I spent Tuesday with an integrator that fits out small-parts stores in factories. They want a mobile manipulator: a self-driving vehicle that carries a control cabinet and a six-axis collaborative arm with camera and gripper. It takes packets from racks to benches while people work around it. They would take 40 a year.

**Handling**
- 4 kg at the tool flange, on top of gripper and sensors. It must not tip with that load held still at full reach.
- Trays stand 700 to 1,300 mm above the floor. It picks from above, up to 600 mm ahead of the vehicle's front.
- Packets are up to 45 mm thick.
- Their other tools need a flange to ISO 9409-1-50-4-M6.

**Driving**
- The body turns on the spot in an 800 mm aisle.
- 1.2 m/s with the arm parked, over steps and dips of 5 mm.
- Under 160 kg, because it rides on the site's lifting table.
- Six hours between charges. The docks exist: 25.6 V nominal, 20 A, for two flat contacts that face down at the vehicle's tail, 64 mm between centres and 52 mm above the floor.

**Safety and surroundings**
- Rack beams and bench tops overhang the aisles, and pallets lie low. It has to notice both.
- Stop functions to category 3, PL d.
- Indoors, but the arm gets dust and splashes: IP54.

**Service**
Their technicians do repairs on site with hand tools. A failed wheel drive has to come out whole.

This is a premium product: they pay for uptime, though not for show. We are a small machine builder. At this volume no hard tooling pays for itself, and our fitters assemble everything by hand.

The designer's answer:

## Reach sets the arm

Picking from above, the wrist stands a hand's length over the tray: 113 mm to the flange and 174 mm on to the fingertips. For a tray at 1,300 mm the wrist is at 1,587 mm, and the shoulder at 1,145 mm. Links of 429 and 411.5 mm plus a 106 mm wrist reach √(840.5² − 442²) + 106 = 821 mm ahead of the arm's vertical axis. That axis stands 128 mm behind the nose, so 693 mm remain ahead of it. Low trays are easier.

Three load cases matter: the arm level with 4 kg, full braking, and power lost while a joint moves.

## Layout

| Choice | Taken | Alternative, and why it loses |
|---|---|---|
| Arm's place | 222 mm ahead of centre | Over the wheel axle: 693 − 222 = 471 mm, short of 600 |
| Driven wheels | Two on the mid-line, four castors | Wheels 218 mm aft: the nose sweeps a 1,135 mm circle |
| Joint sizes | Large for J1 to J3, small for J4 to J6 | Large throughout: bought parts alone add 0.83 kg a joint, or 0.83 × 9.81 × 2.63 m = 21 N·m at a shoulder that has 3 to spare |
| Arm wiring | Through hollow joints | Outside: it snags in racks |
| Steadying | Speed limits by reach | Feet that drop: time lost at every stop |

## Staying upright

The castors stand 184 mm out, as far as they can swivel inside the skins. With their 18 mm trail turned inward, the edge is at 166 mm. Vehicle and load resist with 153 kg × 9.81 × 0.166 = 249 N·m; the level arm takes an estimated 132. With the shoulder's sideways offset counted, at least 111 N·m remain. The wheel springs push the far side up with 260 × (0.373 − 0.041) = 86 N·m, which leaves its castors little load: 111 − 86 = 25 N·m. The 19 kg battery sits 123 mm behind centre, and the cabinet's rear panel is steel while the front one is aluminium, both to hold the weight back.

Starts and stops use up that margin. The controller therefore limits J1 to J3 by radius, from 180°/s within 270 mm to 30°/s at full reach.

A power cut heeds no such limit: J2's clutch then brakes with 220 N·m, which the gear's friction can raise to 220 / 0.75 = 293. Without ballast the vehicle's pieces add up to 140 kg, and only 144 kg × 9.81 × 0.166 = 235 N·m would hold it down under load. Four steel plates, 9 kg in all, lie on the floor plate's corners and raise that to the 249, at some cost in run time, braking distance and grip on steps. Ballast of 25 kg would make 165 kg, more than the lifting table may carry. The 249 still fall short of 293, and the stopping arm also pushes at shoulder height; so joint speeds must be capped low enough that the arm comes to rest before the vehicle can go over, and power cuts in motion must prove the caps. The model that follows has neither these caps nor the safety controller that must enforce them; both, the caps' test and the scanner field hold up its release.

## Wheels that keep their grip

Each wheel hangs on a trailing arm, 118 mm behind its pivot, with the spring 213 mm behind it. A preload of 116 N gives 116 × 213 / 118 = 209 N at the tyre; the unit's own weight brings that to about 260 N. A stronger spring would help traction but lift castors under the level arm. Two nuts set the preload.

Braking unloads a trailing wheel: 260 × 118 / (118 + 0.7 × 70) = 184 N remain, so at a friction of 0.7 the tyre skids at 12.9 N·m. We brake with 12.

## What each axis needs and has

| Axis | Need | Available |
|---|---|---|
| J1 | Swings only; capped at 40 N·m, as the parked wheels' brakes hold 0.45 × 25 / 0.1 × 0.414 = 47 | 135 N·m |
| J2 | 132 N·m, estimated, worst wrist pose | Motor 1.8 × 100 × 0.75 = 135; reducer 140 |
| J3 | Same load at 566 mm instead of 995 | As J2 |
| J4 | 4 × 9.81 × 0.284 = 11 N·m for a load at the pads, plus the hand | Motor 0.5 × 100 × 0.75 = 37.5; reducer 39 |
| J5, J6 | 10.3 N·m or less, plus the hand | As J4 |
| Each wheel | 12 N·m | 12 rated, 25 peak |
| Each finger | 39 N / (2 × 0.6) = 33 N | 1.2 N·m / (2 × 9 mm) = 67 N |

Each joint is a cartridge with a strain wave reducer, a frameless motor and one crossed roller bearing, which takes tilting in a single row. Its moment rating is still to be confirmed with the supplier.

A pin that drops into a toothed disc holds the joint. The disc is clamped between bronze washers; in J2 and J3 it slips at 2.2 N·m, or 220 N·m at the joint without the gear's friction. That is 1.6 times the shoulder's 137 N·m with the load at the pads; the 293 with friction stay under the gear's momentary 369. J1 slips at 40 N·m, or 40 / 0.75 = 53 with friction. The wheels' brakes hold 47 before their own gears' friction, so whether J1's brake can slew the vehicle must be tested.

The upper arm's waist is 108 mm across with a wall of about 4 mm. At 132 N·m it sees some 4 MPa, and at a power cut's 293 some 9, so stiffness and casting decide the wall.

## From foot to floor

Four M10 screws hold the foot. With the arm in line with two of them, one takes 132 / 0.152 = 870 N, and a power cut in motion can make that 293 / 0.152 = 1,930 N or more. Below lie a 20 mm arm plate and a 10 mm top plate with two beams under it. The front rail and posts lead the load down to the lower rails and the cabinet floor, which four of its six screws hold to the deck 11 mm outside the chassis walls.

## Pieces

| Pieces | Material | Process, and what it asks |
|---|---|---|
| Floor plate 8 mm, deck 6 mm | 5052 | Laser, router, tapping; flat |
| Chassis walls, bulkhead, 4 mm | 5052 | Laser and fold; one wall serves both sides |
| Swing arms 6 mm, drive brackets 5 mm | S235, S355 | Laser and fold |
| Ballast plates 20 mm | S235 | Laser, drilling, tapping; one shape serves all four corners |
| End skins, bumper | PC-ABS | Vacuum forming; draft, no undercut |
| Joint caps, pods, holders | PA12 | Nylon powder printing; no tool |
| Cabinet frame | 6063 profile, 40 mm | Sawn, tapped; slots take panels and plates |
| Housings, arm links | A356 | Sand casting; 4 mm walls, machined seats |
| Gear and motor cases | 6061 | Turned; the gear case's seats in line from one chucking |
| Output flanges | 7075 | Turned; hard anodised and polished under the seal, the bearing seat masked |
| Shafts, brake hubs, racks | C45 | Turned or milled |
| Gripper body | 6061 | Milled, hard anodised as the racks' way |

Bought: wheel gearmotors, castors, tyres, battery, vehicle and arm controllers, scanner, lasers, reducers, joint motors, bearings and cameras.

## Noticing things, and stopping

A safety scanner looks out through a slot 175 to 213 mm above the floor. A low laser in the bumper finds pallets, two flank lasers watch higher up, and four sonars look back. A two-channel relay reads the stop buttons and drops two contactors in series. It accepts a reset only when both mirror contacts show them open.

## Cables

Power and bus run from board to board through bores of 14 and 10 mm. Two thin coaxes for the vision sensors run beside them and part at plugs under every cap, so one length can be renewed alone.

## Assembly and service

Chassis first, then drive units, bumper, battery, cabinet, arm and covers. In each joint the finished motor joins the finished gear and carries the wave generator in, so nothing is pressed through the gear mesh.

A drive unit hangs on three studs and four screws. Slots in the cabinet floor and 45 mm under the arm controller let a ratchet reach the stud nuts. Side skins and battery cover hold by magnets.

## Check against the brief

| Target | Verdict |
|---|---|
| 4 kg at the flange | To be tested: 132 of 135 N·m. With the load's centre at the pads about 137, over the rating but under the 157 peak: too much for a long hold, so J2's brake must take over there or its motor must grow |
| No tipping, standing still | To be tested; at least 111 N·m calculated, but the far castors may lift first |
| 600 mm ahead, 700 to 1,300 mm high | Met: 693 mm at the worst height |
| 45 mm packets | Met: 50 mm |
| ISO tool flange | Met: four M6 on 50 mm, 31.5 mm centring bore, 6 mm dowel |
| 800 mm aisle | Met: 699 mm circle, flank guards included; the parked arm must be kept inside it |
| 1.2 m/s | Met: 775°/s × 0.1 m radius = 1.35 m/s |
| 5 mm steps and dips | Travel met: 118 × sin 4° = 8 mm each way; grip to be tested |
| 160 kg | 149 kg estimated from the pieces, with the ballast but without wiring; to be weighed |
| Six hours | To be tested: 1,840 Wh / 6 = 307 W, of which electronics and brakes take about 170 |
| Existing docks | Contacts met: 64 mm apart, 52 mm up. To be tested on a dock: it has to reach up behind the skirt, which ends 40 mm above the floor, 12 mm below the contacts; a notch 200 mm wide, up to 56 mm above the floor, lets it in |
| Overhangs and pallets | To be tested; the guards shade the flank lasers straight up and down |
| Category 3, PL d | Missed until reach and speeds are watched to PL d. The tower stop buttons' structure is category 3 as far as the arm's contactors; PL to be assessed. The scanner's and operator panel's stops, and every stop of the wheels, pass through the vehicle controller, whose category and PL its maker must confirm |
| People beside the arm | Not shown: contact forces must be worked out and measured to ISO/TS 15066 |
| IP54 arm | To be tested, once the foot's open underside, camera housing and lid, tool flange and gripper have seals; the model has none there yet |
| Drive comes out whole | Met, downward with the vehicle raised 392 − 108 + 8 = 292 mm; the buyer must say whether the lifting table leaves the wheel bays open |
| Other repairs with hand tools | Not shown: joints hold pressed and glued parts, so changing a whole joint must be tried |
| 40 a year, no hard tooling | Tooling met: only sand patterns and forming moulds. The fitters' hours are to be worked out |
| Cost | Not costed |

Trade-offs, and what stays open until release:
- The reach-dependent speeds are settings; nothing mechanical enforces them. Moves of several joints at once are not worked out. Too fast a move could tip the vehicle onto someone, so a safety controller to PL d must watch reach, joint speeds and driving speed and stop the machine; its limits need those combined moves worked out first.
- With the arm out, the vehicle only creeps at 0.25 m/s.
- On smooth floors the tyres skid. The braking distance must be measured there, fully laden, and the scanner's stopping field set to it.
- The coaxes twist and bend harder than is advised, so they are wear parts; their life must be tested and a renewal interval set.
- The upper arm meets the cabinet before J2's range ends; the controller must prevent it. The safety controller must also stop J2 while a hand still has room, at an angle yet to be worked out.
- The encoder chips' connections must be matched to their data sheets before boards are ordered.

design.py (build123d, millimetres) builds the pieces and their assembly, and ends with product, the parts list, where each made piece names the folder of its shop programs. Its other words: bodies: what moves as one, the first standing still; joins: how the copies of a body hold; joints: a tree, each at 0 in the pose drawn; stops: copies that meet at the end of a range; couples: gears, screws, belts and cables; followers: pushed along until they touch; rolls: how it runs on the floor; springs: their two ends; order: each copy with the way it comes from, and how far; show: about six seconds of the product at work; along: threaded on before the wire is fixed; yearly: how many are made in a year; spec: the ratings, loads, sizes and flows of such a product; drives: what moves each axis; tools: tool points with their payload; harnesses: wires and cables with their ends, holds and runs, cut to length. Part 1 of 5:

FILE: design.py
"""Mobile manipulator: a self-navigating base, a control cabinet and a six-axis collaborative arm with camera and gripper."""

import functools
import math
from types import SimpleNamespace

from build123d import *


# ---------------------------------------------------------------- standard sizes
PITCH = {2: 0.4, 2.5: 0.45, 3: 0.5, 4: 0.7, 5: 0.8, 6: 1, 8: 1.25, 10: 1.5, 16: 2}  # ISO 261
CLEARANCE = {2: 2.4, 2.5: 2.9, 3: 3.4, 4: 4.5, 5: 5.5, 6: 6.6, 8: 9, 10: 11}  # ISO 273
CAP_HEAD = {2: 3.8, 2.5: 4.5, 3: 5.5, 4: 7, 5: 8.5, 6: 10, 8: 13, 10: 16}  # ISO 4762
BUTTON_HEAD = {3: 5.7, 4: 7.6, 5: 9.5, 6: 10.5, 8: 14}  # ISO 7380
SUNK_HEAD = 2.24  # ISO 10642, times the thread
HEX_KEY = {2: 1.5, 2.5: 2, 3: 2.5, 4: 3, 5: 4, 6: 5, 8: 6, 10: 8}
CLINCH = {4: (5.4, 7.9, 2), 6: (8.7, 11, 4)}  # self-clinching nuts: shank, body, height
SLIP, BEARING_FIT, PRESS, BOND = 0.06, 0.01, 0.07, 0.06  # on the diameter
LEAD_IN = 0.5
EDGE_BREAK = 0.3  # on cut edges that a hand meets
DOWEL_SLOT = (0.04, 1.5)  # the slot for a second dowel is so much wider and longer than the dowel
BOARD_T = 1.6

# ---------------------------------------------------------------- arm
SEAT_Z, ARM_Y = 1000, -222
SHOULDER_Z, UPPER_ARM, FOREARM, ELBOW_OFFSET, FLANGE_REACH = 145, 429, 411.5, 140, 113
POSE = {"J1": -49, "J2": 48, "J3": 99, "J4": -91, "J5": -152, "J6": 100}
LIMIT = {"J1": 270, "J2": 180, "J3": 155, "J4": 180, "J5": 180, "J6": 270}  # each drive stores its turn count, and its brake holds the joint while it is off
RATIO = 100
#   radius, mm                  270   400   550   750   full reach
#   speed, degrees/s            180   120    90    60    30
#   start and stop, degrees/s2  120   120    60    60    30
# J1's current is limited to 40 N m, which is also where its brake slips; the parked wheels' brakes hold 47, their tyres 75. With the arm out the base creeps at 0.25 m/s;
# it travels faster only with the arm folded back over the deck


class JointSize(SimpleNamespace):
    """A joint lies along Z with its output toward +Z. Z = 0 is the face of the next link; the housing's branch points along +X."""

    __hash__ = object.__hash__


LARGE = JointSize(
    name="Large", barrel=140, branch=128, reach=84, centre=72, rear=-140, crown=-176, cap_round=20, band=12,
    spigot=114, neck=108, rim=134, screw_circle=124, case=112, gear_case=96, can=85, screw=4,
    cross=(60, 90, 13), seal=(68, 82, 5), ring_z=-8, rim_z=-12, land_z=-28, washer_t=4, web_t=5, spigot_wall=12,
    spline=85, spline_w=10, spline_circle=75, cup=62, cup_l=32, boss=42, boss_t=8, boss_circle=32, boss_screw=6,  # size 25 strain wave set
    ball=(25, 37, 7), race=28.8, wall_t=11, stator=(42, 69, 33), rotor=(30, 41, 27), plate_t=8, shaft_bore=20, pilot=22,
    tube=(14, 17), tube_ball=(17, 23, 4), tube_race=19, clutch=(28, 35), code=(27, 37),
    post_circle=77, brake_d=42, board=92, pillar=30, rim_screw_l=16, spline_screw_l=16, boss_screw_l=20, link_screw_l=12,
    post=20, ledge_t=8.5, tie_screw_l=55, washer_screw_l=10, spring_h=2.5)
SMALL = JointSize(
    name="Small", barrel=92, branch=82, reach=57, centre=49, rear=-94, crown=-129, cap_round=13, band=9,
    spigot=72, neck=66, rim=87, screw_circle=79, case=72, gear_case=69, can=64, screw=3,
    cross=(50, 66, 8), seal=(55, 63, 4), ring_z=-6.5, rim_z=-9.5, land_z=-23, washer_t=2.5, web_t=2, spigot_wall=11,
    spline=60, spline_w=6.5, spline_circle=54, cup=44, cup_l=24, boss=30, boss_t=6, boss_circle=22, boss_screw=4,  # size 17 strain wave set
    ball=(17, 26, 5), race=19.9, wall_t=8, stator=(31, 50, 21), rotor=(20, 30, 15), plate_t=6, shaft_bore=13, pilot=15,
    tube=(10, 12), tube_ball=(12, 18, 4), tube_race=14, clutch=(20, 27), code=(21, 29),
    post_circle=57, brake_d=34, board=66, pillar=25, rim_screw_l=12, spline_screw_l=12, boss_screw_l=16, link_screw_l=10,
    post=15, ledge_t=6, tie_screw_l=40, washer_screw_l=8, spring_h=1.5)
JOINT_GAP, CAST_WALL, CAST_BLEND, BAND_T, BAND_STRETCH, CAP_WALL, GASKET_T = 1, 4, 3, 1, 1.6, 2.5, 2
GASKET_FREE, SEAL_WASHER_T, WAVE_WASHER_H, SHAFT_FLAT, LINK_THREAD, RING_SCREW_ANGLE = 3, 0.5, 1, 0.7, 7.4, -38
LINK_SCREWS, RIM_SCREWS, SPLINE_SCREWS, BOSS_SCREWS = 8, 8, 12, 8
O_RING, O_RING_REBATE = (4, 1.5), (1.9, 1.2)  # face seal: bore under the spigot's diameter, cord; its rebate: width, depth
O_RING_LEAD = (20, 0.4)  # lead-in to ISO 3601-2: angle, length
TIE_SCREWS, TIE_ANGLE, TIE_WASHER_T, WASHER_SCREWS = 4, 75, 0.5, 6
POST_ANGLE, BRAKE_ANGLE, LEAD_ANGLE, BRAKE_TEETH = 60, 120, 240, 6
SOLENOID, SOLENOID_EARS, BUSH_D = (12, 12, 11), 18, 8
BRAKE_PIN_D, ARMATURE_D, BRAKE_STROKE, STAR_T = 3, 5, 3, 2.5
FRICTION_T, CLUTCH_PLAY, HUB_FLANGE_T, CODE_T, CODE_GAP, HUB_PRESS = 1, 0.15, 2, 2, 3, 0.03
CLUTCH_PITCH, CLUTCH_THREAD_L, CLUTCH_NUT = 0.75, 6, (32, 3.5)  # M28 x 0.75; its nut: across flats, thickness
RETAINER, GROOVE = (3, 0.8), (0.4, 0.9)  # spiral retaining ring: wall, thickness; its groove: depth, width
BEARING_RETAINER, SEAT_COLLAR = 2, 2.5  # behind the front motor bearing: wall of its retaining ring, length of bore that holds the groove
CODE_LPI = 212  # lines to the inch that the optical head reads
NIP, PILOT_L, CLOSE_FIT, TUBE_STEP = 0.2, 3, 0.02, 0.5  # the output bearing stands proud of its seats by the nip
for j in (LARGE, SMALL):
    j.hub_z = j.ring_z - j.cross[2]
    j.cup_z = j.hub_z - j.washer_t
    j.wall_z = j.cup_z - j.cup_l
    j.split_z = j.wall_z - j.ledge_t
    j.ball_z = j.wall_z - j.wall_t
    j.ball_groove = (j.ball[1] + 2 * GROOVE[0], j.ball_z - GROOVE[1], j.ball_z)
    j.stator_z = j.ball_z - 3
    j.can_z = j.stator_z - j.stator[2] - 2
    j.plate_z = j.can_z - j.plate_t
    j.board_z = j.plate_z - j.post
    j.tube_z = j.board_z - 10
    j.rear_z = j.can_z + 1.5 - j.ball[2]
    j.star_z = j.plate_z - 6.5
    j.flange_z = j.star_z - FRICTION_T
    j.code_z = j.board_z + CODE_GAP
    j.pack_z = j.star_z + STAR_T + FRICTION_T
    j.spring_z = j.flange_z - j.spring_h if j is LARGE else j.pack_z
    j.motor_pilot = j.cup + 3
    j.cup_seat = j.boss + 1
    j.washer_circle = j.cross[0] - 7
    j.code_r = sum(j.code) / 4
    j.code_lines = round(math.tau * j.code_r * CODE_LPI / IN)
    j.well_z = j.cup_z - j.boss_t + 1 + j.boss_screw_l
    j.journal = j.ball[0] - 1
    j.solenoid_r = j.brake_d / 2 + 3.5 + SOLENOID[0] / 2
    j.lead_r = (j.stator[0] + j.stator[1]) / 4 - 1
RETAINER_Z = SMALL.spring_z + SMALL.spring_h
RING_GROOVE = (SMALL.clutch[0] - 2 * GROOVE[0], RETAINER_Z + RETAINER[1] - GROOVE[1], RETAINER_Z + RETAINER[1])

FOOT_D, FOOT_H, FOOT_CIRCLE, FOOT_FLANGE = 180, SHOULDER_Z - LARGE.centre, 152, 14
UPPER_WAIST, FORE_WAIST, ELBOW_REACH, ELBOW_DOME = 108, 62, 92, 54
CORE_SHIFT, CAST_STOCK = 1, 2.5
FOOT_DOWEL, FOOT_SLOT_DEPTH = 6, 9
SPIGOT_RELIEF = 0.3  # a link tube seats on its shoulders; its ends stay clear of the sockets' floors
UPPER_TUBE = UPPER_ARM - 2 * LARGE.reach
FORE_TUBE = FOREARM - ELBOW_REACH - SMALL.reach
ELBOW_Z = ELBOW_OFFSET - LARGE.centre
SENSOR_LIP, SENSOR_LIP_X, SHELF_T, SENSOR_R = (90, 18), -12, 4, 5
SENSOR, SENSOR_LENSES, FINGER_GAP = (114, 70, 60), 76, 25  # the gap to the fourth joint's barrel is that of ISO 13854
SENSOR_AT = (SMALL.reach + SMALL.centre - SMALL.barrel / 2 - FINGER_GAP - SENSOR[0] / 2, 86, -99)
SENSOR_SEAL, SENSOR_PORT_Z = (8, 5), -83  # O-ring round the sensor's lead: bore, cord
SENSOR_PAD, SENSOR_PAD_Z, PAD_SCREWS, PAD_DOWEL = (40, 55), -64, (28, (-43, -61)), (3, 8)  # on the wrist housing: width, length
SHELF_Y = SENSOR_AT[1] - SENSOR[1] / 2
SENSOR_PAD_Y = SHELF_Y - SHELF_T

# ---------------------------------------------------------------- hand
HEAD_L, HEAD_LEDGE, HEAD_CIRCLE, LIGHT_RING_W, PORT_Z = 46, 15, 74, 6, 28
LED_R, LED_ANGLE, LIGHT_PIPE_D = 29, 15, 3
FLANGE_Z = FLANGE_REACH - SMALL.centre
TOOL_CIRCLE, TOOL_PILOT, TOOL_BOSS, TOOL_DOWEL = 50, 31.5, 63, 6  # ISO 9409-1-50-4-M6
CAMERA_X, CAMERA_D, CAMERA_L, CAMERA_END, CAMERA_W, CAMERA_BACK, CAMERA_EAR = 74, 42, 28, 108, 60, 13, 62
GRIPPER, ADAPTER_T, GRIPPER_SCREWS, COVER_T = (60, 104, 75), 10, (48, 92), 3
PINION_TEETH, RACK, RACK_TONGUE = 18, (12, 65, 12), 22  # module 1
STROKE, FINGER_OPEN, FINGER_L, PAD_T = 25, 15, 85, 3
GEARMOTOR, GEARMOTOR_CIRCLE, GRIPPER_BOARD, GRIPPER_BOARD_Y = (22, 66), 17, (42, 24), 26
MOTOR_WELL = (25, 9.5)  # in the adapter, for the motor's brake: diameter, depth
GRIPPER_PORT = (-30, 24, 18)
RACK_Z = GRIPPER[2] - RACK[2] - 0.1
MOTOR_WALL_Z = RACK_Z - 5
RACK_X = PINION_TEETH / 2 - 1 + RACK[0] / 2
FINGER_SCREW_Y = (7.5, 15.5)

TIE_MOUNT = (20, 5)  # side, height
CONTROLLER_LIFT = 45  # room for a ratchet on the drive units' nuts
STUD_L = {(3, 8): 4, (3, SMALL.post): 12, (3, LARGE.post): 14, (3, SMALL.pillar): 6, (3, LARGE.pillar): 6, (5, CONTROLLER_LIFT): 5}  # of the standoffs, by thread and length

# ---------------------------------------------------------------- base; its front looks along -Y
NOSE, HALF_W, BASE_H, SKIRT_Z, CORNER_R, CORNER_Y = 349.5, 250, 383, 40, 60, 218
SLOT_Z, SLOT_END, NOTCH, SKIN_T, SKIN_SEAM, REAR_SEAM_Z = (175, 213), -122, (270, 236, 76), 3, 226, 114
NOSE_ROWS = ((200, NOSE), (SLOT_Z[1], NOSE), (255, 347), (298, 340), (340, 330), (395, 313))  # height, reach of the nose
TAIL_ROWS = ((104, NOSE - 1), (160, NOSE - 0.2), *NOSE_ROWS[1:])
DISC_D, DISC_Z, DISC_BOARD, DISC_CIRCLE, DISC_DEPTH = 200, 212, 160, 110, 8
FLOOR_Z, FLOOR_T, DECK_T, BAY_Y = 108, 8, 6, 150
FLOOR_TOP, DECK_Z = FLOOR_Z + FLOOR_T, BASE_H - DECK_T
WALL_X, WALL_T, WALL_Y, WALL_FLANGE, WALL_SCREW_Y = 114, 4, (-185, 275), 32, (-165, -25, 115, 255)
WALL_WINDOW = (-160, 330, 34)  # y, z, diameter
RAIL_X, RAIL_Y, RAIL_T, RAIL_DROP, MAGNET = 222, 172, 2.5, 20, (20, 3)
WHEEL_D, WHEEL_W, WHEEL_X, RIM_D, HUB_CIRCLE = 200, 50, 207, 100, 36
BEAD_W, BEAD_SQUEEZE, BEAD_STRETCH, RIM_FLANGE, RIM_BORE, RIM_RING_T = 36, 0.5, 2, 116, 80, 4  # bead seat of a 200 x 50 tyre on a split rim
GEARBOX, GEARBOX_X, GEARBOX_SCREWS, MOTOR_TOP = (52, 90, 90), 146, 70, 305
ARM_X, ARM_T, PIVOT, PIVOT_D, PIVOT_CIRCLE, PIVOT_PLAY, SWING = 178, 6, (-118, 70), 20, 38, 0.5, 4
BRACKET_T, BRACKET_Y, STUD_Y, LOW_SCREWS = 5, 138, (-100, -25, 50), (124, (150, 185))
SPRING_Y, SPRING_SEAT, SPRING, ROD_STOPS = 95, 162, (26, 2.8), (140.5, 177.5)
SPRING_L, SPRING_PRELOAD, SPRING_COILS = 173, 51, 22
ROD_D, ROD_THREAD_L, ROD_NUT, ROD_WASHER = 16, 48, (24, 8), (17, 30, 3)  # M16 with two ISO 4035 nuts and an ISO 7089 washer
CASTERS, CASTER_D, CASTER_TRAIL = ((184, -212), (184, 218)), 75, 18  # front and rear, as far out as they can swivel inside the skins
BALLAST_T, BALLAST_PORT, BALLAST_SCREWS = 20, (184, 215, 26), ((140, 230), (195, 170))  # the port, x, y and diameter, clears a front or a rear castor's screw
BATTERY, BATTERY_Y, CORE, CORE_Y = (206, 300, 200), 123, (156, 120, 170), -120
BATTERY_Z, BATTERY_SOCKET_Y = FLOOR_TOP + WALL_T + 5, BATTERY_Y + 75
BULKHEAD_Y, BULKHEAD_W = BATTERY_Y - BATTERY[1] / 2, 160
SCANNER_Y, SCANNER_D, SCANNER_W, SCANNER_BACK = -277, 96, 132, -200
BUMPER_TRAVEL, CARRIER_Y, CARRIER_Z, BLOCK_Y, GUIDE = 6, -275, 96, -258, (100, -290)
BUMPER_SPRING, BUMPER_SPRING_X, BUMPER_SWITCH_X, BUMPER_Z = (8, 0.9), 56, 30, 101.5
SONAR_ANGLES, SONAR_Z, SONAR_D, CONTACT, HOLDER_Y = (-21, -9, 9, 21), 84, 22, (32, 312, 56), 286
CONTACT_T, CONTACT_STUDS, TERMINAL_T = 4, 30, 1
DOCK_NOTCH = (216, 200, CONTACT[2])  # in the rear skirt: width below and above, top edge
LATCH_Z, DOOR_T, SPEAKER, HANGER_Y = 354, 2, (62, 300, 57), -240
RISER = (157, 76, -138)  # the cable window in deck and cabinet floor: width, length, y

# ---------------------------------------------------------------- cabinet
CABINET_HALF, BOW, PANEL_T, PANEL_RETURN, PANEL_Z, FASCIA_Z = 242, 22, 2, 31, (385, 895), 907
BOW_R = (CABINET_HALF - CORNER_R * (1 - math.sin(math.radians(BOW))) - 3 * math.cos(math.radians(BOW))) / math.sin(math.radians(BOW))
CABINET_NOSE = CORNER_Y + BOW_R - (BOW_R - CORNER_R) * math.cos(math.radians(BOW)) + 3 * math.sin(math.radians(BOW))
TOP_T, ARM_PORT, ARM_PLATE = 10, 80, (260, -112, 20)  # width, rear edge, thickness
ROOF_Z = SEAT_Z - ARM_PLATE[2]
TOP_Z = ROOF_Z - TOP_T
PROFILE, SLOT_LIP, SLOT_DEPTH, PLINTH_T = 40, 4.3, 12.2, 6  # 40 x 40 profile, slot 8
PLINTH_TOP = BASE_H + PLINTH_T
POST_X, POST_Y = CABINET_HALF - PANEL_T - PROFILE / 2, CORNER_Y - PROFILE / 2
ANCHOR_X, ANCHOR_Y = WALL_X + 11, POST_Y - 36
CROSS_Z, SIDE_Z = (PLINTH_TOP + PROFILE / 2, TOP_Z - PROFILE / 2), (PLINTH_TOP + 45, TOP_Z - 60)
FRONT_SCREW_Z, FASCIA_SCREW_Z, SIDE_SCREW_Y = (440, 650, 865), 928, 130
REAR_SCREW_Z = (*FRONT_SCREW_Z[:2], FASCIA_SCREW_Z)
FAN, FAN_AT, FAN_SCREWS = (80, 25), (-105, 520), 71.5
LASER_AT, LASER, GUARD_T = (135, 745), (60, 60, 62), 3
BUTTON_ANGLE, KEY_ANGLE, BUTTON_Z, TONGUE_Z = 15, 9, 940, PANEL_Z[1] + 4
HANDLE, HANDLE_Z = (72, 14, 26), 904  # screw centres, width, height
CONTROLLER, CONTROLLER_Y, DIN_Z, DIN_L, BACKPLATE_T = (340, 200, 145), 35, 770, 350, 3
CONTROLLER_Z = PLINTH_TOP + CONTROLLER_LIFT
BEAM_X, BEAM_L, BEAM_SCREW_Y = 108, 340, (-60, 40, 145)
DIN_Y = POST_Y - PROFILE / 2 - BACKPLATE_T
DEVICES = {"Breaker": (36, 85, 70), "Contactor": (45, 80, 85), "Converter": (86, 125, 125), "Safety relay": (45, 100, 110), "Network switch": (30, 110, 80)}  # width, height, depth
DEVICE_X = {"Breaker": [-156], "Contactor": [-104, -50], "Converter": [24], "Safety relay": [98], "Network switch": [146]}
HOOD, HOOD_TOP, HOOD_Y, HOOD_H, HOOD_T, BRIM_T = (280, 350), (215, 290), 85, 76, 2.6, 2.9
POD_X, POD_W, POD_Y, POD_H = 195, 88, (-214, 70), (38, 64)
TOWER, TOWER_Y, STOP_Z = (88, 84, 68), 172, 26
LAMP, LAMP_Y, CONSOLE, CONSOLE_Y = (76, 40, 24), 32, (180, 110, 14), 160


# ================================================================ modelling helpers
BASED = (Align.CENTER, Align.CENTER, Align.MIN)
HUNG = (Align.CENTER, Align.CENTER, Align.MAX)
DOWN = Rot(180, 0, 0)
DRILLED = []  # the hole table of the pieces built so far


def sin(degrees):
    return math.sin(math.radians(degrees))


def cos(degrees):
    return math.cos(math.radians(degrees))


def polar(r, angle, z=0):
    return (r * cos(angle), r * sin(angle), z)


def facing(point, out, x=None):
    """A place whose Z points along out."""
    return Location(Plane(point, x_dir=x, z_dir=out))


def circle_of(diameter, count, z, start=0, up=True):
    return [Pos(polar(diameter / 2, start + 360 * k / count, z)) * (Rot() if up else DOWN) for k in range(count)]


def round_of(diameter, count, z, start=0):
    """Places that look outward from a cylinder."""
    return [facing(polar(diameter / 2, a, z), polar(1, a), (0, 0, 1)) for a in (start + 360 * k / count for k in range(count))]


def grid_of(xs, ys, z, up=True):
    return [Pos(x, y, z) * (Rot() if up else DOWN) for x in xs for y in ys]


def both(size, middle=0):
    return (middle - size / 2, middle + size / 2)


def outline(corners, plane=Plane.XY):
    """A sketch through corners (u, v). A third number chamfers the corner, or rounds it if negative."""
    points, ends = [Vector(c[:2]) for c in corners], []
    with BuildSketch() as sketch:
        with BuildLine():
            for k, (corner, p) in enumerate(zip(corners, points)):
                size = corner[2] if len(corner) == 3 else 0
                back, on = (points[k - 1] - p).normalized(), (points[(k + 1) % len(points)] - p).normalized()
                half = back.get_angle(on) / 2
                leg = size if size >= 0 else -size * cos(half) / sin(half)
                ends.append((p + back * leg, p + on * leg))
                if size > 0:
                    Line(*ends[-1])
                elif size < 0:
                    ThreePointArc(ends[-1][0], p + (back + on).normalized() * (size - size / sin(half)), ends[-1][1])
            for k in range(len(ends)):
                Line(ends[k - 1][1], ends[k][0])
        make_face()
    face = sketch.face()
    return plane * (face if face.normal_at().Z > 0 else -face)


def section(corners):
    """The half section of a round piece, from corners (diameter, z)."""
    return outline([(c[0] / 2, *c[1:]) for c in corners], Plane.XZ)


def ring(bore, outside, z0, z1, edge=0):
    """The half section of a plain ring or rod."""
    e = (edge,) if edge else ()
    return section([(bore, z0), (outside, z0, *e), (outside, z1, *e), (bore, z1)])


def holes(places, d, depth, blind=False, sink=0, counterbore=None, tap=0, tap_depth=0, pitch=0, ream=False):
    """Drills into the piece being built, against the Z of each place."""
    corners = []
    if sink:
        corners += [(sink, 0), (d, (d - sink) / 2)]
    elif counterbore:
        corners += [(counterbore[0], 0), (counterbore[0], -counterbore[1]), (d, -counterbore[1])]
    elif tap and blind:
        corners += [(tap, 0), (tap, -tap_depth), (d, -tap_depth)]
    else:
        corners += [(tap or d, 0)]
    corners += [(corners[-1][0], -depth), (0, -depth - 0.3 * d * blind), (0, 0.2), (corners[0][0], 0.2)]
    drill = Solid.revolve(Rot(0, 0, 20) * section(corners), 360, Axis.Z)
    with Locations(*places):
        add(drill, mode=Mode.SUBTRACT)
    DRILLED.append(SimpleNamespace(places=places, d=d, depth=depth, blind=blind, sink=sink, counterbore=counterbore, tap=tap, tap_depth=tap_depth, pitch=pitch, ream=ream))


def tapped(places, size, depth, blind=False, pitch=0):
    pitch = pitch or PITCH[size]
    holes(places, round(size - pitch, 2), depth + 3 * pitch * blind, blind, tap=size, tap_depth=depth, pitch=pitch)


def dowel_slot(place, d):
    """The mouth of a slot that lies along the place's X, in line with the other dowel."""
    with BuildSketch() as mouth:
        SlotOverall(d + DOWEL_SLOT[1], d + DOWEL_SLOT[0])
    return place * mouth.face()


def threads(places, size, depth, male=False, pitch=0):
    """The threads of a bought unit, as the product lists them."""
    return [{"male": male, "d": size, "pitch": pitch or PITCH[size], "from": list(p.position), "to": list((p * Pos(0, 0, -depth)).position)} for p in places]


def strip(start, heading, thickness, legs, plane=Plane.XY):
    """The edge view of bent sheet: legs are flat lengths and bends (angle, inside radius); the metal lies left of the way."""
    return SimpleNamespace(start=start, heading=heading, thickness=thickness, legs=legs, plane=plane)


def edge_view(sheet):
    at, heading, t = Vector(sheet.start), sheet.heading, sheet.thickness
    with BuildSketch() as sketch:
        with BuildLine():
            Line(at, at + polar(t, heading + 90))
            for leg in sheet.legs:
                if isinstance(leg, tuple):
                    angle, radius = leg
                    hand = math.copysign(90, angle)
                    outer = radius + t * (angle > 0)
                    centre = at + polar(outer, heading + hand)
                    for r in (radius, radius + t):
                        ThreePointArc(*[centre + polar(r, heading - hand + angle * k / 2) for k in range(3)])
                    heading += angle
                    at = centre + polar(outer, heading - hand)
                else:
                    for side in (at, at + polar(t, heading + 90)):
                        Line(side, side + polar(leg, heading))
                    at += polar(leg, heading)
            Line(at, at + polar(t, heading + 90))
        make_face()
    face = sketch.face()
    return sheet.plane * (face if face.normal_at().Z > 0 else -face)


def cut_edges(sheet, thickness):
    """The outline of a bent sheet, on both its sides."""
    sides = [f for f in sheet.faces() if f.area > thickness * f.outer_wire().length / 2]
    edges = [e for f in sides for e in f.outer_wire().edges()]
    return [e for e in edges if edges.count(e) == 1]


def plain_ring(bore, outside, z0, z1, edge=0):
    with BuildPart() as part:
        revolve(ring(bore, outside, z0, z1, edge), Axis.Z)
    return part.part


# ================================================================ standard parts
def hexagon(across, z):
    with BuildSketch(Plane.XY.offset(z)) as sketch:
        RegularPolygon(across / 2, 6, major_radius=False)
    return sketch.sketch


def make_cap_screw(d, length):
    with BuildPart() as screw:
        revolve(section([(0, -length), (d, -length), (d, 0), (CAP_HEAD[d], 0), (CAP_HEAD[d], d, d / 10), (0, d)]), Axis.Z)
        extrude(hexagon(HEX_KEY[d], d), -0.55 * d, mode=Mode.SUBTRACT)
    return screw.part


def make_button_screw(d, length):
    head, high = BUTTON_HEAD[d], 0.55 * d
    with BuildPart() as screw:
        revolve(section([(0, -length), (d, -length), (d, 0), (head, 0), (head, 0.15 * high), (0.9 * head, 0.4 * high), (0.45 * head, high), (0, high)]), Axis.Z)
        extrude(hexagon(0.6 * d, high), -0.6 * high, mode=Mode.SUBTRACT)
    return screw.part


def make_sunk_screw(d, length):
    with BuildPart() as screw:
        revolve(section([(0, -length), (d, -length), (d, (1 - SUNK_HEAD) * d / 2), (SUNK_HEAD * d, 0), (0, 0)]), Axis.Z)
        extrude(hexagon(0.6 * d, 0), -0.4 * d, mode=Mode.SUBTRACT)
    return screw.part


def make_set_screw(d, length):
    with BuildPart() as screw:
        revolve(ring(0, d, -length, 0, d / 10), Axis.Z)
        extrude(hexagon(d / 2, 0), -0.7 * d, mode=Mode.SUBTRACT)
    return screw.part


def make_tapping_screw(d, length):
    with BuildPart() as screw:
        revolve(section([(0, -length), (0.2 * d, -length), (d, 0.8 * d - length), (d, 0), (1.9 * d, 0), (1.9 * d, 0.48 * d), (1.25 * d, 0.83 * d), (0, 0.83 * d)]), Axis.Z)
        with Locations(Pos(0, 0, 0.83 * d), Pos(0, 0, 0.83 * d) * Rot(0, 0, 90)):
            Box(d, 0.2 * d, 0.5 * d, align=HUNG, mode=Mode.SUBTRACT)
    return screw.part


def hex_nut(d, across, high):
    with BuildPart() as nut:
        extrude(hexagon(across, 0), high)
        Cylinder(d / 2, high, align=BASED, mode=Mode.SUBTRACT)
    return nut.part


def lock_nut(d, across, high):
    with BuildPart() as nut:
        add(hex_nut(d, across, high))
        revolve(section([(d, high), (0.94 * across, high), (0.8 * across, high + 1.8), (d, high + 1.8)]), Axis.Z)
    return nut.part


def clinch_nut(d):
    shank, body, high = CLINCH[d]
    with BuildPart() as nut:
        revolve(section([(d, -0.9), (shank, -0.9), (shank, 0), (body, 0), (body, high), (d, high)]), Axis.Z)
    return nut.part


def make_clinch_nut_m4():
    return clinch_nut(4)


def make_clinch_nut_m6():
    return clinch_nut(6)


def make_sealing_washer():
    return plain_ring(3.2, 7, 0, SEAL_WASHER_T)


def make_tie_mount():
    side, high = TIE_MOUNT
    with BuildPart() as mount:
        Box(side, side, 1.5, align=BASED)
        Box(9, 6, high, align=BASED)
        with Locations((0, 0, 1.5)):
            Box(5, 6, 2, align=BASED, mode=Mode.SUBTRACT)
    return mount.part


def make_standoff(d, length):
    """Hexagon spacer: a stud below, a tapped hole above."""
    with BuildPart() as post:
        extrude(hexagon({3: 5.5, 5: 8}[d], 0), length)
        Cylinder(d / 2, STUD_L[d, length], align=HUNG)
        holes([Pos(0, 0, length)], d, min(8, length - 1))
    return post.part


# ================================================================ base: skins
def plan(nose, inset, z, half=HALF_W):
    """The outline from above: flat flanks, round corners, bowed nose and tail."""
    x, rise = half - CORNER_R, nose - CORNER_R - CORNER_Y
    bow = 2 * math.degrees(math.atan(rise / x))
    with BuildSketch(Plane.XY.offset(z)) as sketch:
        with BuildLine():
            for end in (1, -1):
                corner = lambda side, a: (side * (x + (CORNER_R - inset) * sin(a)), end * (CORNER_Y + (CORNER_R - inset) * cos(a)))
                ThreePointArc(corner(-1, bow), (0, end * (nose - inset)), corner(1, bow))
                Line((end * (half - inset), -CORNER_Y), (end * (half - inset), CORNER_Y))
                for side in (1, -1):
                    ThreePointArc(corner(side, bow), corner(side, 45 + bow / 2), corner(side, 90))
        make_face()
    face = sketch.sketch.face()
    return face if face.normal_at().Z > 0 else -face


def block(xs, ys, zs, mode=Mode.ADD):
    """A box between limits, on the piece being built."""
    with Locations((sum(xs) / 2, sum(ys) / 2, sum(zs) / 2)):
        Box(*[abs(b - a) for a, b in (xs, ys, zs)], mode=mode)


def cowl_body(rows, wall):
    with BuildPart() as body:
        loft([plan(nose, wall, z) for z, nose in rows])
    return body.part


def skirt_body(top, wall, past=0):
    """An upright band whose edges turn in."""
    edge, turn = 3 + past / 2 + wall / 8, 6 + wall / 4
    with BuildPart() as body:
        loft([plan(NOSE, wall + inset, z) for z, inset in ((SKIRT_Z - past, edge), (SKIRT_Z + turn, 0), (top - turn, 0), (top + past, edge))], ruled=True)
    return body.part


def end_skin(body, room):
    add(body)
    add(room, mode=Mode.SUBTRACT)
    split(bisect_by=Plane.XZ.offset(SKIN_SEAM))


def make_front_skin():
    with BuildPart() as skin:
        end_skin(cowl_body(NOSE_ROWS, 0), cowl_body(NOSE_ROWS, SKIN_T))
        block(both(600), (-400, 0), (SLOT_Z[1], BASE_H), Mode.INTERSECT)
    return skin.part


def make_door_skin():
    with BuildPart() as skin:
        end_skin(cowl_body(TAIL_ROWS, 0), cowl_body(TAIL_ROWS, SKIN_T))
        block(both(600), (-400, 0), (REAR_SEAM_Z + 2, BASE_H), Mode.INTERSECT)
    return skin.part


def notch_outline(notch=NOTCH):
    low, high, top = notch
    return outline([(-low / 2 - 5, SKIRT_Z - 10), (low / 2 + 5, SKIRT_Z - 10), (high / 2, top, -12), (-high / 2, top, -12)], Plane.XZ)


def make_bumper():
    with BuildPart() as skin:
        end_skin(skirt_body(SLOT_Z[0], 0), skirt_body(SLOT_Z[0], SKIN_T))
        extrude(notch_outline(), NOSE + 1, mode=Mode.SUBTRACT)
    return skin.part


def sonar_places(r):
    return [facing(polar(r, a - 90, SONAR_Z), polar(1, a - 90)) for a in SONAR_ANGLES]


def make_rear_skirt():
    with BuildPart() as skin:
        end_skin(skirt_body(REAR_SEAM_Z, 0), skirt_body(REAR_SEAM_Z, SKIN_T))
        extrude(notch_outline(DOCK_NOTCH), NOSE + 1, mode=Mode.SUBTRACT)  # lets the dock in under the contacts
        holes(sonar_places(NOSE), SONAR_D + 1, SKIN_T + 1)
    return skin.part


EDGE_R = 9
EDGE_H = (EDGE_R + SKIN_T + 4) * math.sin(math.pi / 4)
FLANK = strip((HALF_W - 4 * math.cos(math.pi / 4) - (EDGE_R + SKIN_T) * (1 - math.cos(math.pi / 4)), SKIRT_Z), 45, SKIN_T, [4, (45, EDGE_R), BASE_H - SKIRT_Z - 2 * EDGE_H, (45, EDGE_R), 4], Plane.XZ)
RIGHT, LEFT = 1, -1  # left pieces are drawn on the right, and turned half round into place


def make_side_skin(side):
    with BuildPart() as skin:
        extrude(edge_view(FLANK), SKIN_SEAM - 2, both=True)
        block((0, 300), (-side * 300, side * (BUMPER_TRAVEL + 2 - SKIN_SEAM)), (0, 400), Mode.SUBTRACT)
        extrude(outline([(-side * 300, SLOT_Z[0]), (side * SLOT_END, SLOT_Z[0], -15), (side * SLOT_END, SLOT_Z[1], -15), (-side * 300, SLOT_Z[1])], Plane.YZ), 300, mode=Mode.SUBTRACT)
        with Locations(facing((HALF_W, 0, DISC_Z), (1, 0, 0))):
            Hole(DISC_D / 2, SKIN_T + 1)
    return skin.part


def make_light_dish():
    """Bezel and dish of a light disc; Z = 0 is the skin's outside. The board is screwed to three spokes from behind."""
    with BuildPart() as dish:
        revolve(section([(DISC_BOARD + 2, -DISC_DEPTH - 2), (DISC_D - 0.4, -DISC_DEPTH - 2, 1), (DISC_D - 0.4, 0), (DISC_D + 22, 0), (DISC_D + 22, 1), (DISC_D + 4, 4, -10), (DISC_D - 9.6, 4), (DISC_D - 9.6, 1), (DISC_D - 14, 1), (DISC_D - 14, -1),
                         (DISC_D - 5, -4), (DISC_D - 5, -DISC_DEPTH), (DISC_BOARD + 2, -DISC_DEPTH)]), Axis.Z)
        with BuildSketch(Plane.XY.offset(3 - DISC_DEPTH)):
            with PolarLocations((DISC_CIRCLE + DISC_D - 2) / 4, 3, 90):
                Rectangle((DISC_D - 2 - DISC_CIRCLE) / 2, 5)
        extrude(amount=3.5)
        with Locations(*circle_of(DISC_CIRCLE, 3, -DISC_DEPTH, 90)):
            Cylinder(4, 7, align=BASED)
        holes(circle_of(DISC_CIRCLE, 3, -DISC_DEPTH, 90, up=False), 2.3, 7)
    return dish.part


def make_light_lens():
    return plain_ring(0, DISC_D - 10, 1, 4)


def make_light_board():
    with BuildPart() as board:
        with BuildSketch():
            Circle(DISC_BOARD / 2)
            with PolarLocations(DISC_CIRCLE / 2, 3, 90):
                Circle(1.6, mode=Mode.SUBTRACT)
        extrude(amount=BOARD_T)
    return board.part


SKIN_RAIL = strip((HALF_W - SKIN_T - MAGNET[1], -RAIL_DROP - 12), 90, RAIL_T, [RAIL_DROP + 12 - 2 * RAIL_T, (90, RAIL_T), 28], Plane.XZ)


def make_skin_rail():
    """Steel rail for the side skins' magnets"""
    with BuildPart() as rail:
        extrude(edge_view(SKIN_RAIL), RAIL_Y + 14, both=True)
        block((0, 300), both(2 * RAIL_Y - 28), (-8, 1), Mode.SUBTRACT)
        with Locations(*grid_of([RAIL_X], both(2 * RAIL_Y), 0)):
            Hole(CLEARANCE[4] / 2, RAIL_T)
    return rail.part


def make_magnet():
    return plain_ring(0, MAGNET[0], 0, MAGNET[1], 0.2)


FIELD_START, FIELD_ANGLE, BAFFLE_L, BAFFLE_H = (70, -230), 31, 200, 37  # the edge of the scanner's field of 240 degrees


def make_slot_ceiling():
    x, y = FIELD_START
    with BuildPart() as plate:
        extrude(plan(NOSE - 0.2, SKIN_T, SLOT_Z[1]), 5)
        far = (x + 300 * cos(FIELD_ANGLE), y + 6 + 300 * sin(FIELD_ANGLE))
        extrude(outline([(-far[0], 400), (-far[0], far[1]), (-x, y + 6), (8 - x, y - 3), (x - 8, y - 3), (x, y + 6), far, (far[0], 400)]), 400, mode=Mode.SUBTRACT)
    return plate.part


def make_slot_baffle():
    with BuildPart() as baffle:
        Box(BAFFLE_L, BAFFLE_H, 3)
    return baffle.part


def make_slot_floor():
    with BuildPart() as plate:
        extrude(plan(NOSE, SKIN_T, SLOT_Z[0] - 10), 3)
        split(bisect_by=Plane.XZ.offset(246))
        with BuildSketch():
            with Locations((0, SCANNER_Y + 30 - BUMPER_TRAVEL)):
                SlotCenterToCenter(60, SCANNER_D + 4, rotation=90)
        extrude(amount=400, mode=Mode.SUBTRACT)
    return plate.part


def speaker_places():
    return [facing((x, HANGER_Y, SPEAKER[1]), (0, -1, 0)) for x in both(2 * SPEAKER[0])]


def hanger_places(z):
    return grid_of((-90, 0, 90), [HANGER_Y - 12], z)


def make_skin_hanger():
    """Hangs the front skin from the deck and carries the speakers"""
    with BuildPart() as hanger:
        low, y = SLOT_Z[1] + 5, HANGER_Y
        extrude(outline([(y + 4, low), (y + 4, DECK_Z), (y - 24, DECK_Z), (y - 24, DECK_Z - 10), (y, DECK_Z - 10, -5), (y, low + 4, -5), (y - 40, low + 4), (y - 40, low)], Plane.YZ), 105, both=True)
        holes(speaker_places(), SPEAKER[2] - 6, 4)
        holes(hanger_places(DECK_Z), 3.4, 10)
    return hanger.part


def make_speaker():
    with BuildPart() as speaker:
        revolve(section([(0, -20), (28, -20), (28, -11), (SPEAKER[2] - 7, -4), (SPEAKER[2] - 7, 0), (SPEAKER[2], 0), (SPEAKER[2], 2), (SPEAKER[2] - 8, 2), (16, -6), (0, -4)]), Axis.Z)
    return speaker.part


def door_magnet_places():
    return [facing((x, -WALL_Y[1] - DOOR_T - MAGNET[1], z), (0, 1, 0)) for x in (-85, 85) for z in (150, 310)]


def make_door_skin_frame():
    """Glued into the door skin; its magnets hold on the battery door"""
    y = -WALL_Y[1] - DOOR_T - MAGNET[1]
    with BuildPart() as frame:
        for x in (-85, 85):
            block(both(6, x), (-NOSE - 5, y), (135, 325))
        add(cowl_body(TAIL_ROWS, SKIN_T), mode=Mode.INTERSECT)
        block(both(190), (y - 4, y), (135, 325))
        block(both(145), (y - 4, y), (160, 300), Mode.SUBTRACT)
    return frame.part


# ================================================================ base: chassis
def wall_places(z, up=True):
    return grid_of(both(2 * (WALL_X - 23)), WALL_SCREW_Y, z, up)


def core_places(z):
    return grid_of(both(CORE[0] - 30), both(CORE[1] - 30, CORE_Y), z, up=False)


def ballast_places(z, up=True):
    return [p for x, y in BALLAST_SCREWS for p in grid_of(both(2 * x), both(2 * y), z, up)]


def scanner_places(z):
    return grid_of(both(90), (SCANNER_Y - 25, SCANNER_BACK - 20), z, up=False)


def rail_places(z):
    return grid_of(both(2 * RAIL_X), both(2 * RAIL_Y), z, up=False)


def caster_places(z):
    return [Pos(side * x, y, z) for side in (LEFT, RIGHT) for x, y in CASTERS]


def guide_places(z):
    return grid_of(both(2 * GUIDE[0]), [GUIDE[1]], z, up=False)


def block_places(z):
    return grid_of(both(146), [BLOCK_Y + 10], z, up=False)


def holder_places(z):
    return grid_of(both(170), [HOLDER_Y + 12], z)


def bulkhead_places(z, up=True):
    return grid_of((0, *both(BULKHEAD_W - 32)), [BULKHEAD_Y - 23], z, up)


def catch_places(z):
    return grid_of(both(36), [WALL_Y[1] - 18], z, up=False)


def plinth_places(z):
    return grid_of(both(2 * ANCHOR_X), both(2 * ANCHOR_Y), z) + grid_of(both(370), [0], z)


def anchor_places(z, up=True):
    """The lower cross rails' screws, which lead the arm's load down beside the chassis walls."""
    return grid_of(both(2 * ANCHOR_X), both(2 * POST_Y), z, up)


def pierce(places, d, depth=12):
    """Holes that are cut with the outline."""
    with Locations(*places):
        Hole(d / 2, depth)


def window(x, y, wide, long, z, radius=6):
    with Locations((x, y, z)):
        add(Solid.extrude(outline([(u, v, -radius) for u, v in ((-wide / 2, -long / 2), (wide / 2, -long / 2), (wide / 2, long / 2), (-wide / 2, long / 2))], Plane.XY.offset(-25)), (0, 0, 50)), mode=Mode.SUBTRACT)


def make_floor_plate():
    with BuildPart() as plate:
        extrude(plan(NOSE, 16, FLOOR_Z), FLOOR_T)
        for side in (RIGHT, LEFT):
            window(side * (WALL_X + 99.5), 0, 200, 2 * BAY_Y, FLOOR_Z)
            window(side * 60, WALL_Y[1] + DOOR_T + 0.2 - 4, 32.4, 8, FLOOR_Z, 1)
        window(0, SCANNER_BACK + 9, 110, 18, FLOOR_Z)
        pierce(wall_places(FLOOR_Z) + bulkhead_places(FLOOR_Z) + core_places(FLOOR_Z) + ballast_places(FLOOR_Z), CLEARANCE[6])
        pierce(caster_places(FLOOR_Z), CLEARANCE[10])
        holes(scanner_places(FLOOR_Z), CLEARANCE[5], FLOOR_T, sink=SUNK_HEAD * 5)
        holes(holder_places(FLOOR_TOP), CLEARANCE[4], FLOOR_T)
        tapped(rail_places(FLOOR_Z) + block_places(FLOOR_Z), 4, FLOOR_T)
        tapped(guide_places(FLOOR_Z), 6, FLOOR_T)
    return plate.part


def make_ballast():
    """Lies on a corner of the floor plate. The same either way up, so that it serves all four; its port keeps the castor's screw in reach."""
    (x, y, port), top = BALLAST_PORT, BALLAST_T / 2
    with BuildPart() as plate:
        extrude(plan(NOSE, 16, 0), top, both=True)
        block((WALL_X + 4, HALF_W), (BAY_Y + 2, NOSE), (-top, top), Mode.INTERSECT)
        pierce([Pos(x, y, top)], port, BALLAST_T)
        tapped([Pos(u, v, top) for u, v in BALLAST_SCREWS], 6, BALLAST_T)
    return plate.part


def make_deck():
    with BuildPart() as plate:
        extrude(plan(NOSE_ROWS[-1][1] + 9, 10, DECK_Z), DECK_T)
        window(0, RISER[2], *RISER[:2], DECK_Z)
        pierce(wall_places(DECK_Z) + bulkhead_places(DECK_Z), CLEARANCE[6])
        pierce(anchor_places(DECK_Z), 16)
        pierce(grid_of(both(2 * GEARBOX_X), STUD_Y, DECK_Z), 7)
        pierce(grid_of(both(2 * GEARBOX_X), [SPRING_Y], DECK_Z), 13)
        holes(hanger_places(BASE_H), CLEARANCE[4], DECK_T)
        tapped(rail_places(DECK_Z) + catch_places(DECK_Z), 4, DECK_T)
        tapped(plinth_places(BASE_H), 6, DECK_T)
    return plate.part


WALL_H = DECK_Z - FLOOR_TOP
WALL_MID = FLOOR_TOP + WALL_H / 2
WALL = strip((WALL_X - WALL_FLANGE, -WALL_H / 2), 0, WALL_T, [WALL_FLANGE - 9, (90, 5), WALL_H - 18, (90, 5), WALL_FLANGE - 9], Plane.XZ)


def side_places(x, ys, zs):
    return [facing((x, y, z), (1, 0, 0)) for y in ys for z in zs]


def make_chassis_wall():
    """The same either way up, so that it serves both sides."""
    with BuildPart() as wall:
        extrude(Pos(0, WALL_Y[1], 0) * edge_view(WALL), WALL_Y[1] - WALL_Y[0])
        pierce(side_places(WALL_X, [WALL_WINDOW[0]], both(2 * (WALL_WINDOW[1] - WALL_MID))), WALL_WINDOW[2])
        for up in (1, -1):
            holes(grid_of([WALL_X - 23], WALL_SCREW_Y, up * WALL_H / 2, up > 0), CLINCH[6][0], WALL_T)
            holes(side_places(WALL_X, both(2 * LOW_SCREWS[0]), [up * (z - WALL_MID) for z in LOW_SCREWS[1]]), CLINCH[6][0], WALL_T)
    return wall.part


BULKHEAD = strip((BULKHEAD_Y - WALL_FLANGE, FLOOR_TOP), 0, WALL_T, WALL.legs, Plane.YZ)


def make_bulkhead():
    """Shear web across the base between floor plate and deck; the battery stops against it."""
    with BuildPart() as web:
        extrude(edge_view(BULKHEAD), BULKHEAD_W / 2, both=True)
        holes(bulkhead_places(FLOOR_TOP, up=False) + bulkhead_places(DECK_Z), CLINCH[6][0], WALL_T)
    return web.part


def make_grommet():
    d = WALL_WINDOW[2]
    with BuildPart() as grommet:
        revolve(section([(d - 5, 2, -1), (d + 5, 2, -1), (d + 5, 0), (d, 0), (d, -WALL_T), (d + 5, -WALL_T), (d + 5, -WALL_T - 2, -1), (d - 5, -WALL_T - 2, -1)]), Axis.Z)
    return grommet.part


def make_battery_rail():
    """Lies on a wall's lower flange, over its nuts, and guides the battery."""
    low, lip, pitch = FLOOR_TOP + WALL_T, BATTERY[0] / 2 + 1, WALL_SCREW_Y[1] - WALL_SCREW_Y[0]
    with BuildPart() as rail:
        extrude(outline([(WALL_X - WALL_FLANGE, low), (WALL_X - WALL_T, low, 4), (WALL_X - WALL_T, BATTERY_Z + 15), (lip, BATTERY_Z + 15, 2), (lip, BATTERY_Z, -6), (WALL_X - WALL_FLANGE, BATTERY_Z)], Plane.XZ), pitch + 12, both=True)
        holes(grid_of([WALL_X - 23], (-pitch, 0, pitch), BATTERY_Z), CLINCH[6][1] + 1.5, BATTERY_Z - low)
    return rail.part


def make_battery():
    top, back = BATTERY_Z + BATTERY[2], BATTERY_Y + BATTERY[1] / 2
    with BuildPart() as battery:
        block(both(BATTERY[0]), both(BATTERY[1], BATTERY_Y), (BATTERY_Z, top))
        fillet(battery.edges(), 7)
        block(both(140), (BATTERY_SOCKET_Y - 45, BATTERY_SOCKET_Y), (top, top + 17))  # its sockets face the door
        block(both(110), (back - 22, back), (top - 65, top - 35), Mode.SUBTRACT)
    return battery.part

def make_battery_door():
    """Flat, with X across and Y up; two tabs drop into the floor plate."""
    with BuildPart() as door:
        block(both(2 * WALL_X), (FLOOR_TOP, DECK_Z - 9), (0, DOOR_T))
        fillet(door.edges().filter_by(Axis.Z), 4)
        for x in (-60, 60):
            block(both(30, x), (FLOOR_TOP - 6, FLOOR_TOP), (0, DOOR_T))
        pierce([Pos(0, LATCH_Z, 0)], CLEARANCE[6])
    return door.part


DOOR_CATCH = strip((WALL_Y[1], LATCH_Z - 10), 90, 3, [DECK_Z - LATCH_Z + 4, (90, 3), 22], Plane.YZ)


def make_door_catch():
    with BuildPart() as catch:
        extrude(edge_view(DOOR_CATCH), 28, both=True)
        pierce(catch_places(DECK_Z), CLEARANCE[4], 4)
        holes([facing((0, WALL_Y[1], LATCH_Z), (0, 1, 0))], CLINCH[6][0], 3)
    return catch.part


def make_door_latch():
    with BuildPart() as latch:
        revolve(section([(0, -9), (6, -9), (6, 0), (22, 0), (22, 12, 2), (0, 12)]), Axis.Z)
        block(both(2), both(9), (4, 12), Mode.SUBTRACT)
    return latch.part


def make_core():
    with BuildPart() as core:
        block(both(CORE[0]), both(CORE[1], CORE_Y), (FLOOR_TOP, FLOOR_TOP + CORE[2]))
        fillet(core.edges().filter_by(Axis.Z), 4)
        for x in range(-60, 61, 12):
            block(both(7, x), both(16, CORE_Y + CORE[1] / 2), (FLOOR_TOP + 15, FLOOR_TOP + CORE[2]), Mode.SUBTRACT)
        holes(core_places(FLOOR_TOP), 6, 10)
    return core.part


def make_scanner():
    top = SLOT_Z[1] - 1
    with BuildPart() as scanner:
        extrude(outline([(-SCANNER_W / 2, SCANNER_BACK), (-SCANNER_W / 2, SCANNER_Y - 50, -40), (SCANNER_W / 2, SCANNER_Y - 50, -40), (SCANNER_W / 2, SCANNER_BACK)], Plane.XY.offset(FLOOR_TOP)), 48)
        block(both(SCANNER_W), (SCANNER_BACK - 36, SCANNER_BACK), (FLOOR_TOP, top))
        revolve(Pos(0, SCANNER_Y, 0) * section([(0, 160), (SCANNER_D, 160), (SCANNER_D, 172), (SCANNER_D - 18, 174), (SCANNER_D - 2, top - 7), (SCANNER_D, top - 7), (SCANNER_D, top - 1, 2), (0, top - 1)]), Axis((0, SCANNER_Y, 0), (0, 0, 1)))
        holes(scanner_places(FLOOR_TOP), 5, 10)
    return scanner.part


def low_laser_places(z):
    return grid_of(both(44), [CARRIER_Y - 25], z)


def bumper_line(xs, y, way):
    return [facing((x, y, BUMPER_Z), (0, way, 0)) for x in both(2 * xs)]


def make_bumper_carrier():
    """Glued into the bumper; slides on two shoulder screws and lines the low laser's notch."""
    with BuildPart() as carrier:
        extrude(plan(NOSE, SKIN_T, SKIRT_Z + 7), FLOOR_Z - SKIRT_Z - 7.3)
        block(both(290), (-NOSE, CARRIER_Y), (0, FLOOR_Z), Mode.INTERSECT)
        block(both(284), (-NOSE, CARRIER_Y - 3), (SKIRT_Z + 10, CARRIER_Z), Mode.SUBTRACT)
        with BuildSketch(Plane.XY.offset(CARRIER_Z)):
            with Locations(*[(x, GUIDE[1] - BUMPER_TRAVEL / 2) for x in both(2 * GUIDE[0])]):
                SlotOverall(8 + BUMPER_TRAVEL, 8.8, rotation=90)
        extrude(amount=12, mode=Mode.SUBTRACT)
        holes(guide_places(SKIRT_Z + 7), 15, 3)
        holes(bumper_line(BUMPER_SPRING_X, CARRIER_Y, 1), 8.8, 10)
        holes(low_laser_places(FLOOR_Z), CLEARANCE[4], 12, counterbore=(8, 6))
        holes([facing((0, CARRIER_Y, 78), (0, 1, 0))], 16, 3)
    return carrier.part


def make_bumper_block():
    with BuildPart() as bar:
        block(both(164), (BLOCK_Y, BLOCK_Y + 20), (FLOOR_Z - 14, FLOOR_Z))
        holes(bumper_line(BUMPER_SPRING_X, BLOCK_Y, -1), 8.8, 8)
        holes(bumper_line(BUMPER_SWITCH_X, BLOCK_Y, -1), 8.2, 20)
        holes(block_places(FLOOR_Z - 14), CLEARANCE[4], 14)
    return bar.part


BUMPER_SPRING_L = BLOCK_Y - CARRIER_Y + 18


def make_bumper_spring():
    return plain_ring(BUMPER_SPRING[0] - 2 * BUMPER_SPRING[1], BUMPER_SPRING[0], 0, BUMPER_SPRING_L)


def make_bumper_switch():
    with BuildPart() as switch:
        revolve(section([(0, -22), (8, -22), (8, 0), (11, 0), (11, 2), (3.1, 2), (3.1, -16), (0, -16)]), Axis.Z)
    return switch.part


def make_switch_plunger():
    return plain_ring(0, 3, -8, BLOCK_Y - CARRIER_Y, 0.4)


def make_shoulder_screw():
    with BuildPart() as screw:
        revolve(section([(0, -8), (6, -8), (6, 0), (8, 0), (8, 12), (13, 12), (13, 17.5, LEAD_IN), (0, 17.5)]), Axis.Z)
        extrude(hexagon(4, 17.5), -3, mode=Mode.SUBTRACT)
    return screw.part


def make_low_laser():
    y = CARRIER_Y - 38
    with BuildPart() as laser:
        block(both(60), both(52, y), (CARRIER_Z - 26, CARRIER_Z))
        fillet(laser.edges().filter_by(Axis.Z), 6)
        with Locations((0, y, CARRIER_Z - 26)):
            Cone(20, 25, 19, align=HUNG)
        holes(low_laser_places(CARRIER_Z), 4, 8)
    return laser.part


def contact_places(z):
    return grid_of(both(2 * CONTACT[0]), [-CONTACT[1]], z)


def stud_places(z, xs=(0, *both(CONTACT_STUDS))):
    """On a charging contact: the terminal in the middle, a fixing on each side."""
    return grid_of(xs, [0], z)


def make_sonar_holder():
    """Glued into the rear skirt; carries the sonars and the charging contacts."""
    with BuildPart() as holder:
        extrude(plan(NOSE, SKIN_T, CONTACT[2]), FLOOR_Z - CONTACT[2])
        extrude(plan(NOSE, SKIN_T + 5, CONTACT[2] + 4), FLOOR_Z - CONTACT[2] - 8, mode=Mode.SUBTRACT)
        block(both(290), (-NOSE, -HOLDER_Y), (0, FLOOR_Z), Mode.INTERSECT)
        screws = [Rot(0, 0, 180) * p for p in holder_places(FLOOR_Z)]
        with Locations(*screws):
            Cylinder(6, FLOOR_Z - CONTACT[2], align=HUNG)
        holes(screws, 3.4, 14)
        holes(sonar_places(NOSE), SONAR_D + 0.2, 10)
        for contact in contact_places(CONTACT[2]):
            x = contact.position.X
            holes([contact * p for p in stud_places(4, both(CONTACT_STUDS))], CLEARANCE[4], 4)
            block(both(18, x), (-CONTACT[1] - 9, -HOLDER_Y), (CONTACT[2], CONTACT[2] + 4), Mode.SUBTRACT)  # the ring terminal lies on the copper itself
            block(both(CONTACT_STUDS + 14, x), both(16, -CONTACT[1]), (FLOOR_Z - 4, FLOOR_Z), Mode.SUBTRACT)
    return holder.part


def make_sonar():
    with BuildPart() as sonar:
        revolve(section([(0, -16), (SONAR_D, -16, 1), (SONAR_D, 0, LEAD_IN), (SONAR_D - 5, 0), (SONAR_D - 7, -2), (0, -2)]), Axis.Z)
    return sonar.part


def make_charging_contact():
    with BuildPart() as contact:
        with BuildSketch():
            RectangleRounded(44, 44, 5)
        extrude(amount=CONTACT_T)
        holes(stud_places(CONTACT_T), 4, CONTACT_T)
    return contact.part


def make_contact_stud():
    return plain_ring(0, 4, 0, 16, 0.3)


def make_lock_nut_m4():
    return lock_nut(4, 7, 3.2)


def make_lock_nut_m6():
    return lock_nut(6, 10, 5.2)


def make_washer():
    return plain_ring(6.4, 12, 0, 1.6)


def make_stud():
    return plain_ring(0, 6, 0, 20, 0.3)


def make_caster_mount():
    with BuildPart() as mount:
        revolve(section([(10, FLOOR_Z), (60, FLOOR_Z), (60, FLOOR_Z - 7, 2), (20, FLOOR_Z - 7), (20, FLOOR_Z - 18), (30, FLOOR_Z - 18), (30, FLOOR_Z - 21), (0, FLOOR_Z - 21), (0, FLOOR_Z - 14), (10, FLOOR_Z - 14)]), Axis.Z)
    return mount.part


def make_caster_fork():
    axle, top = CASTER_D / 2, FLOOR_Z - 7.05
    with BuildPart() as fork:
        extrude(outline([(-22, top - 9), (22, top - 9), (CASTER_TRAIL + 14, axle - 11, -8), (CASTER_TRAIL - 6, axle - 11, -8)], Plane.YZ), 17, both=True)
        block(both(26), both(200), (0, top), Mode.SUBTRACT)
        revolve(ring(0, 31, top - 15, top), Axis.Z, mode=Mode.SUBTRACT)
        revolve(ring(20.1, 58, top - 10.9, top, 1.5), Axis.Z)
        with Locations(facing((0, CASTER_TRAIL, axle), (1, 0, 0))):
            Cylinder(4, 38)
    return fork.part


def make_caster_wheel():
    with BuildPart() as wheel:
        revolve(section([(8.1, -12.9), (20, -12.9), (26, -9), (52, -9), (56, -12), (CASTER_D, -12, -6), (CASTER_D, 12, -6), (56, 12), (52, 9), (26, 9), (20, 12.9), (8.1, 12.9)]), Axis.Z)
    return wheel.part


# ================================================================ base: drive units, drawn on the right; the left one is the mirror image, so both arms trail
BRACKET_X, BRACKET_Z, ARM_Z = WALL_X + BRACKET_T, PIVOT[1] - 24, PIVOT[1] - 30
DRIVE_BRACKET = strip((BRACKET_X, BRACKET_Z), 90, BRACKET_T, [DECK_Z - BRACKET_Z - 8 - BRACKET_T, (-90, 8), 39], Plane.XZ)
SWING_ARM = strip((ARM_X, ARM_Z), 90, ARM_T, [SPRING_SEAT - ARM_Z - 14, (90, 8), 34], Plane.XZ)
AXLE_AT = facing((ARM_X - ARM_T, 0, WHEEL_D / 2), (1, 0, 0), (0, 1, 0))
PIVOT_L = ARM_X - BRACKET_X
SERVICE_PIN = (-70, 112)


def gearbox_places(x):
    return side_places(x, both(GEARBOX_SCREWS), both(GEARBOX_SCREWS, WHEEL_D / 2))


def pivot_place(side=RIGHT):
    return facing((BRACKET_X, side * PIVOT[0], PIVOT[1]), (1, 0, 0), (0, side, 0))


def hanging_places(side, z):
    return grid_of([GEARBOX_X], [side * y for y in STUD_Y], z)
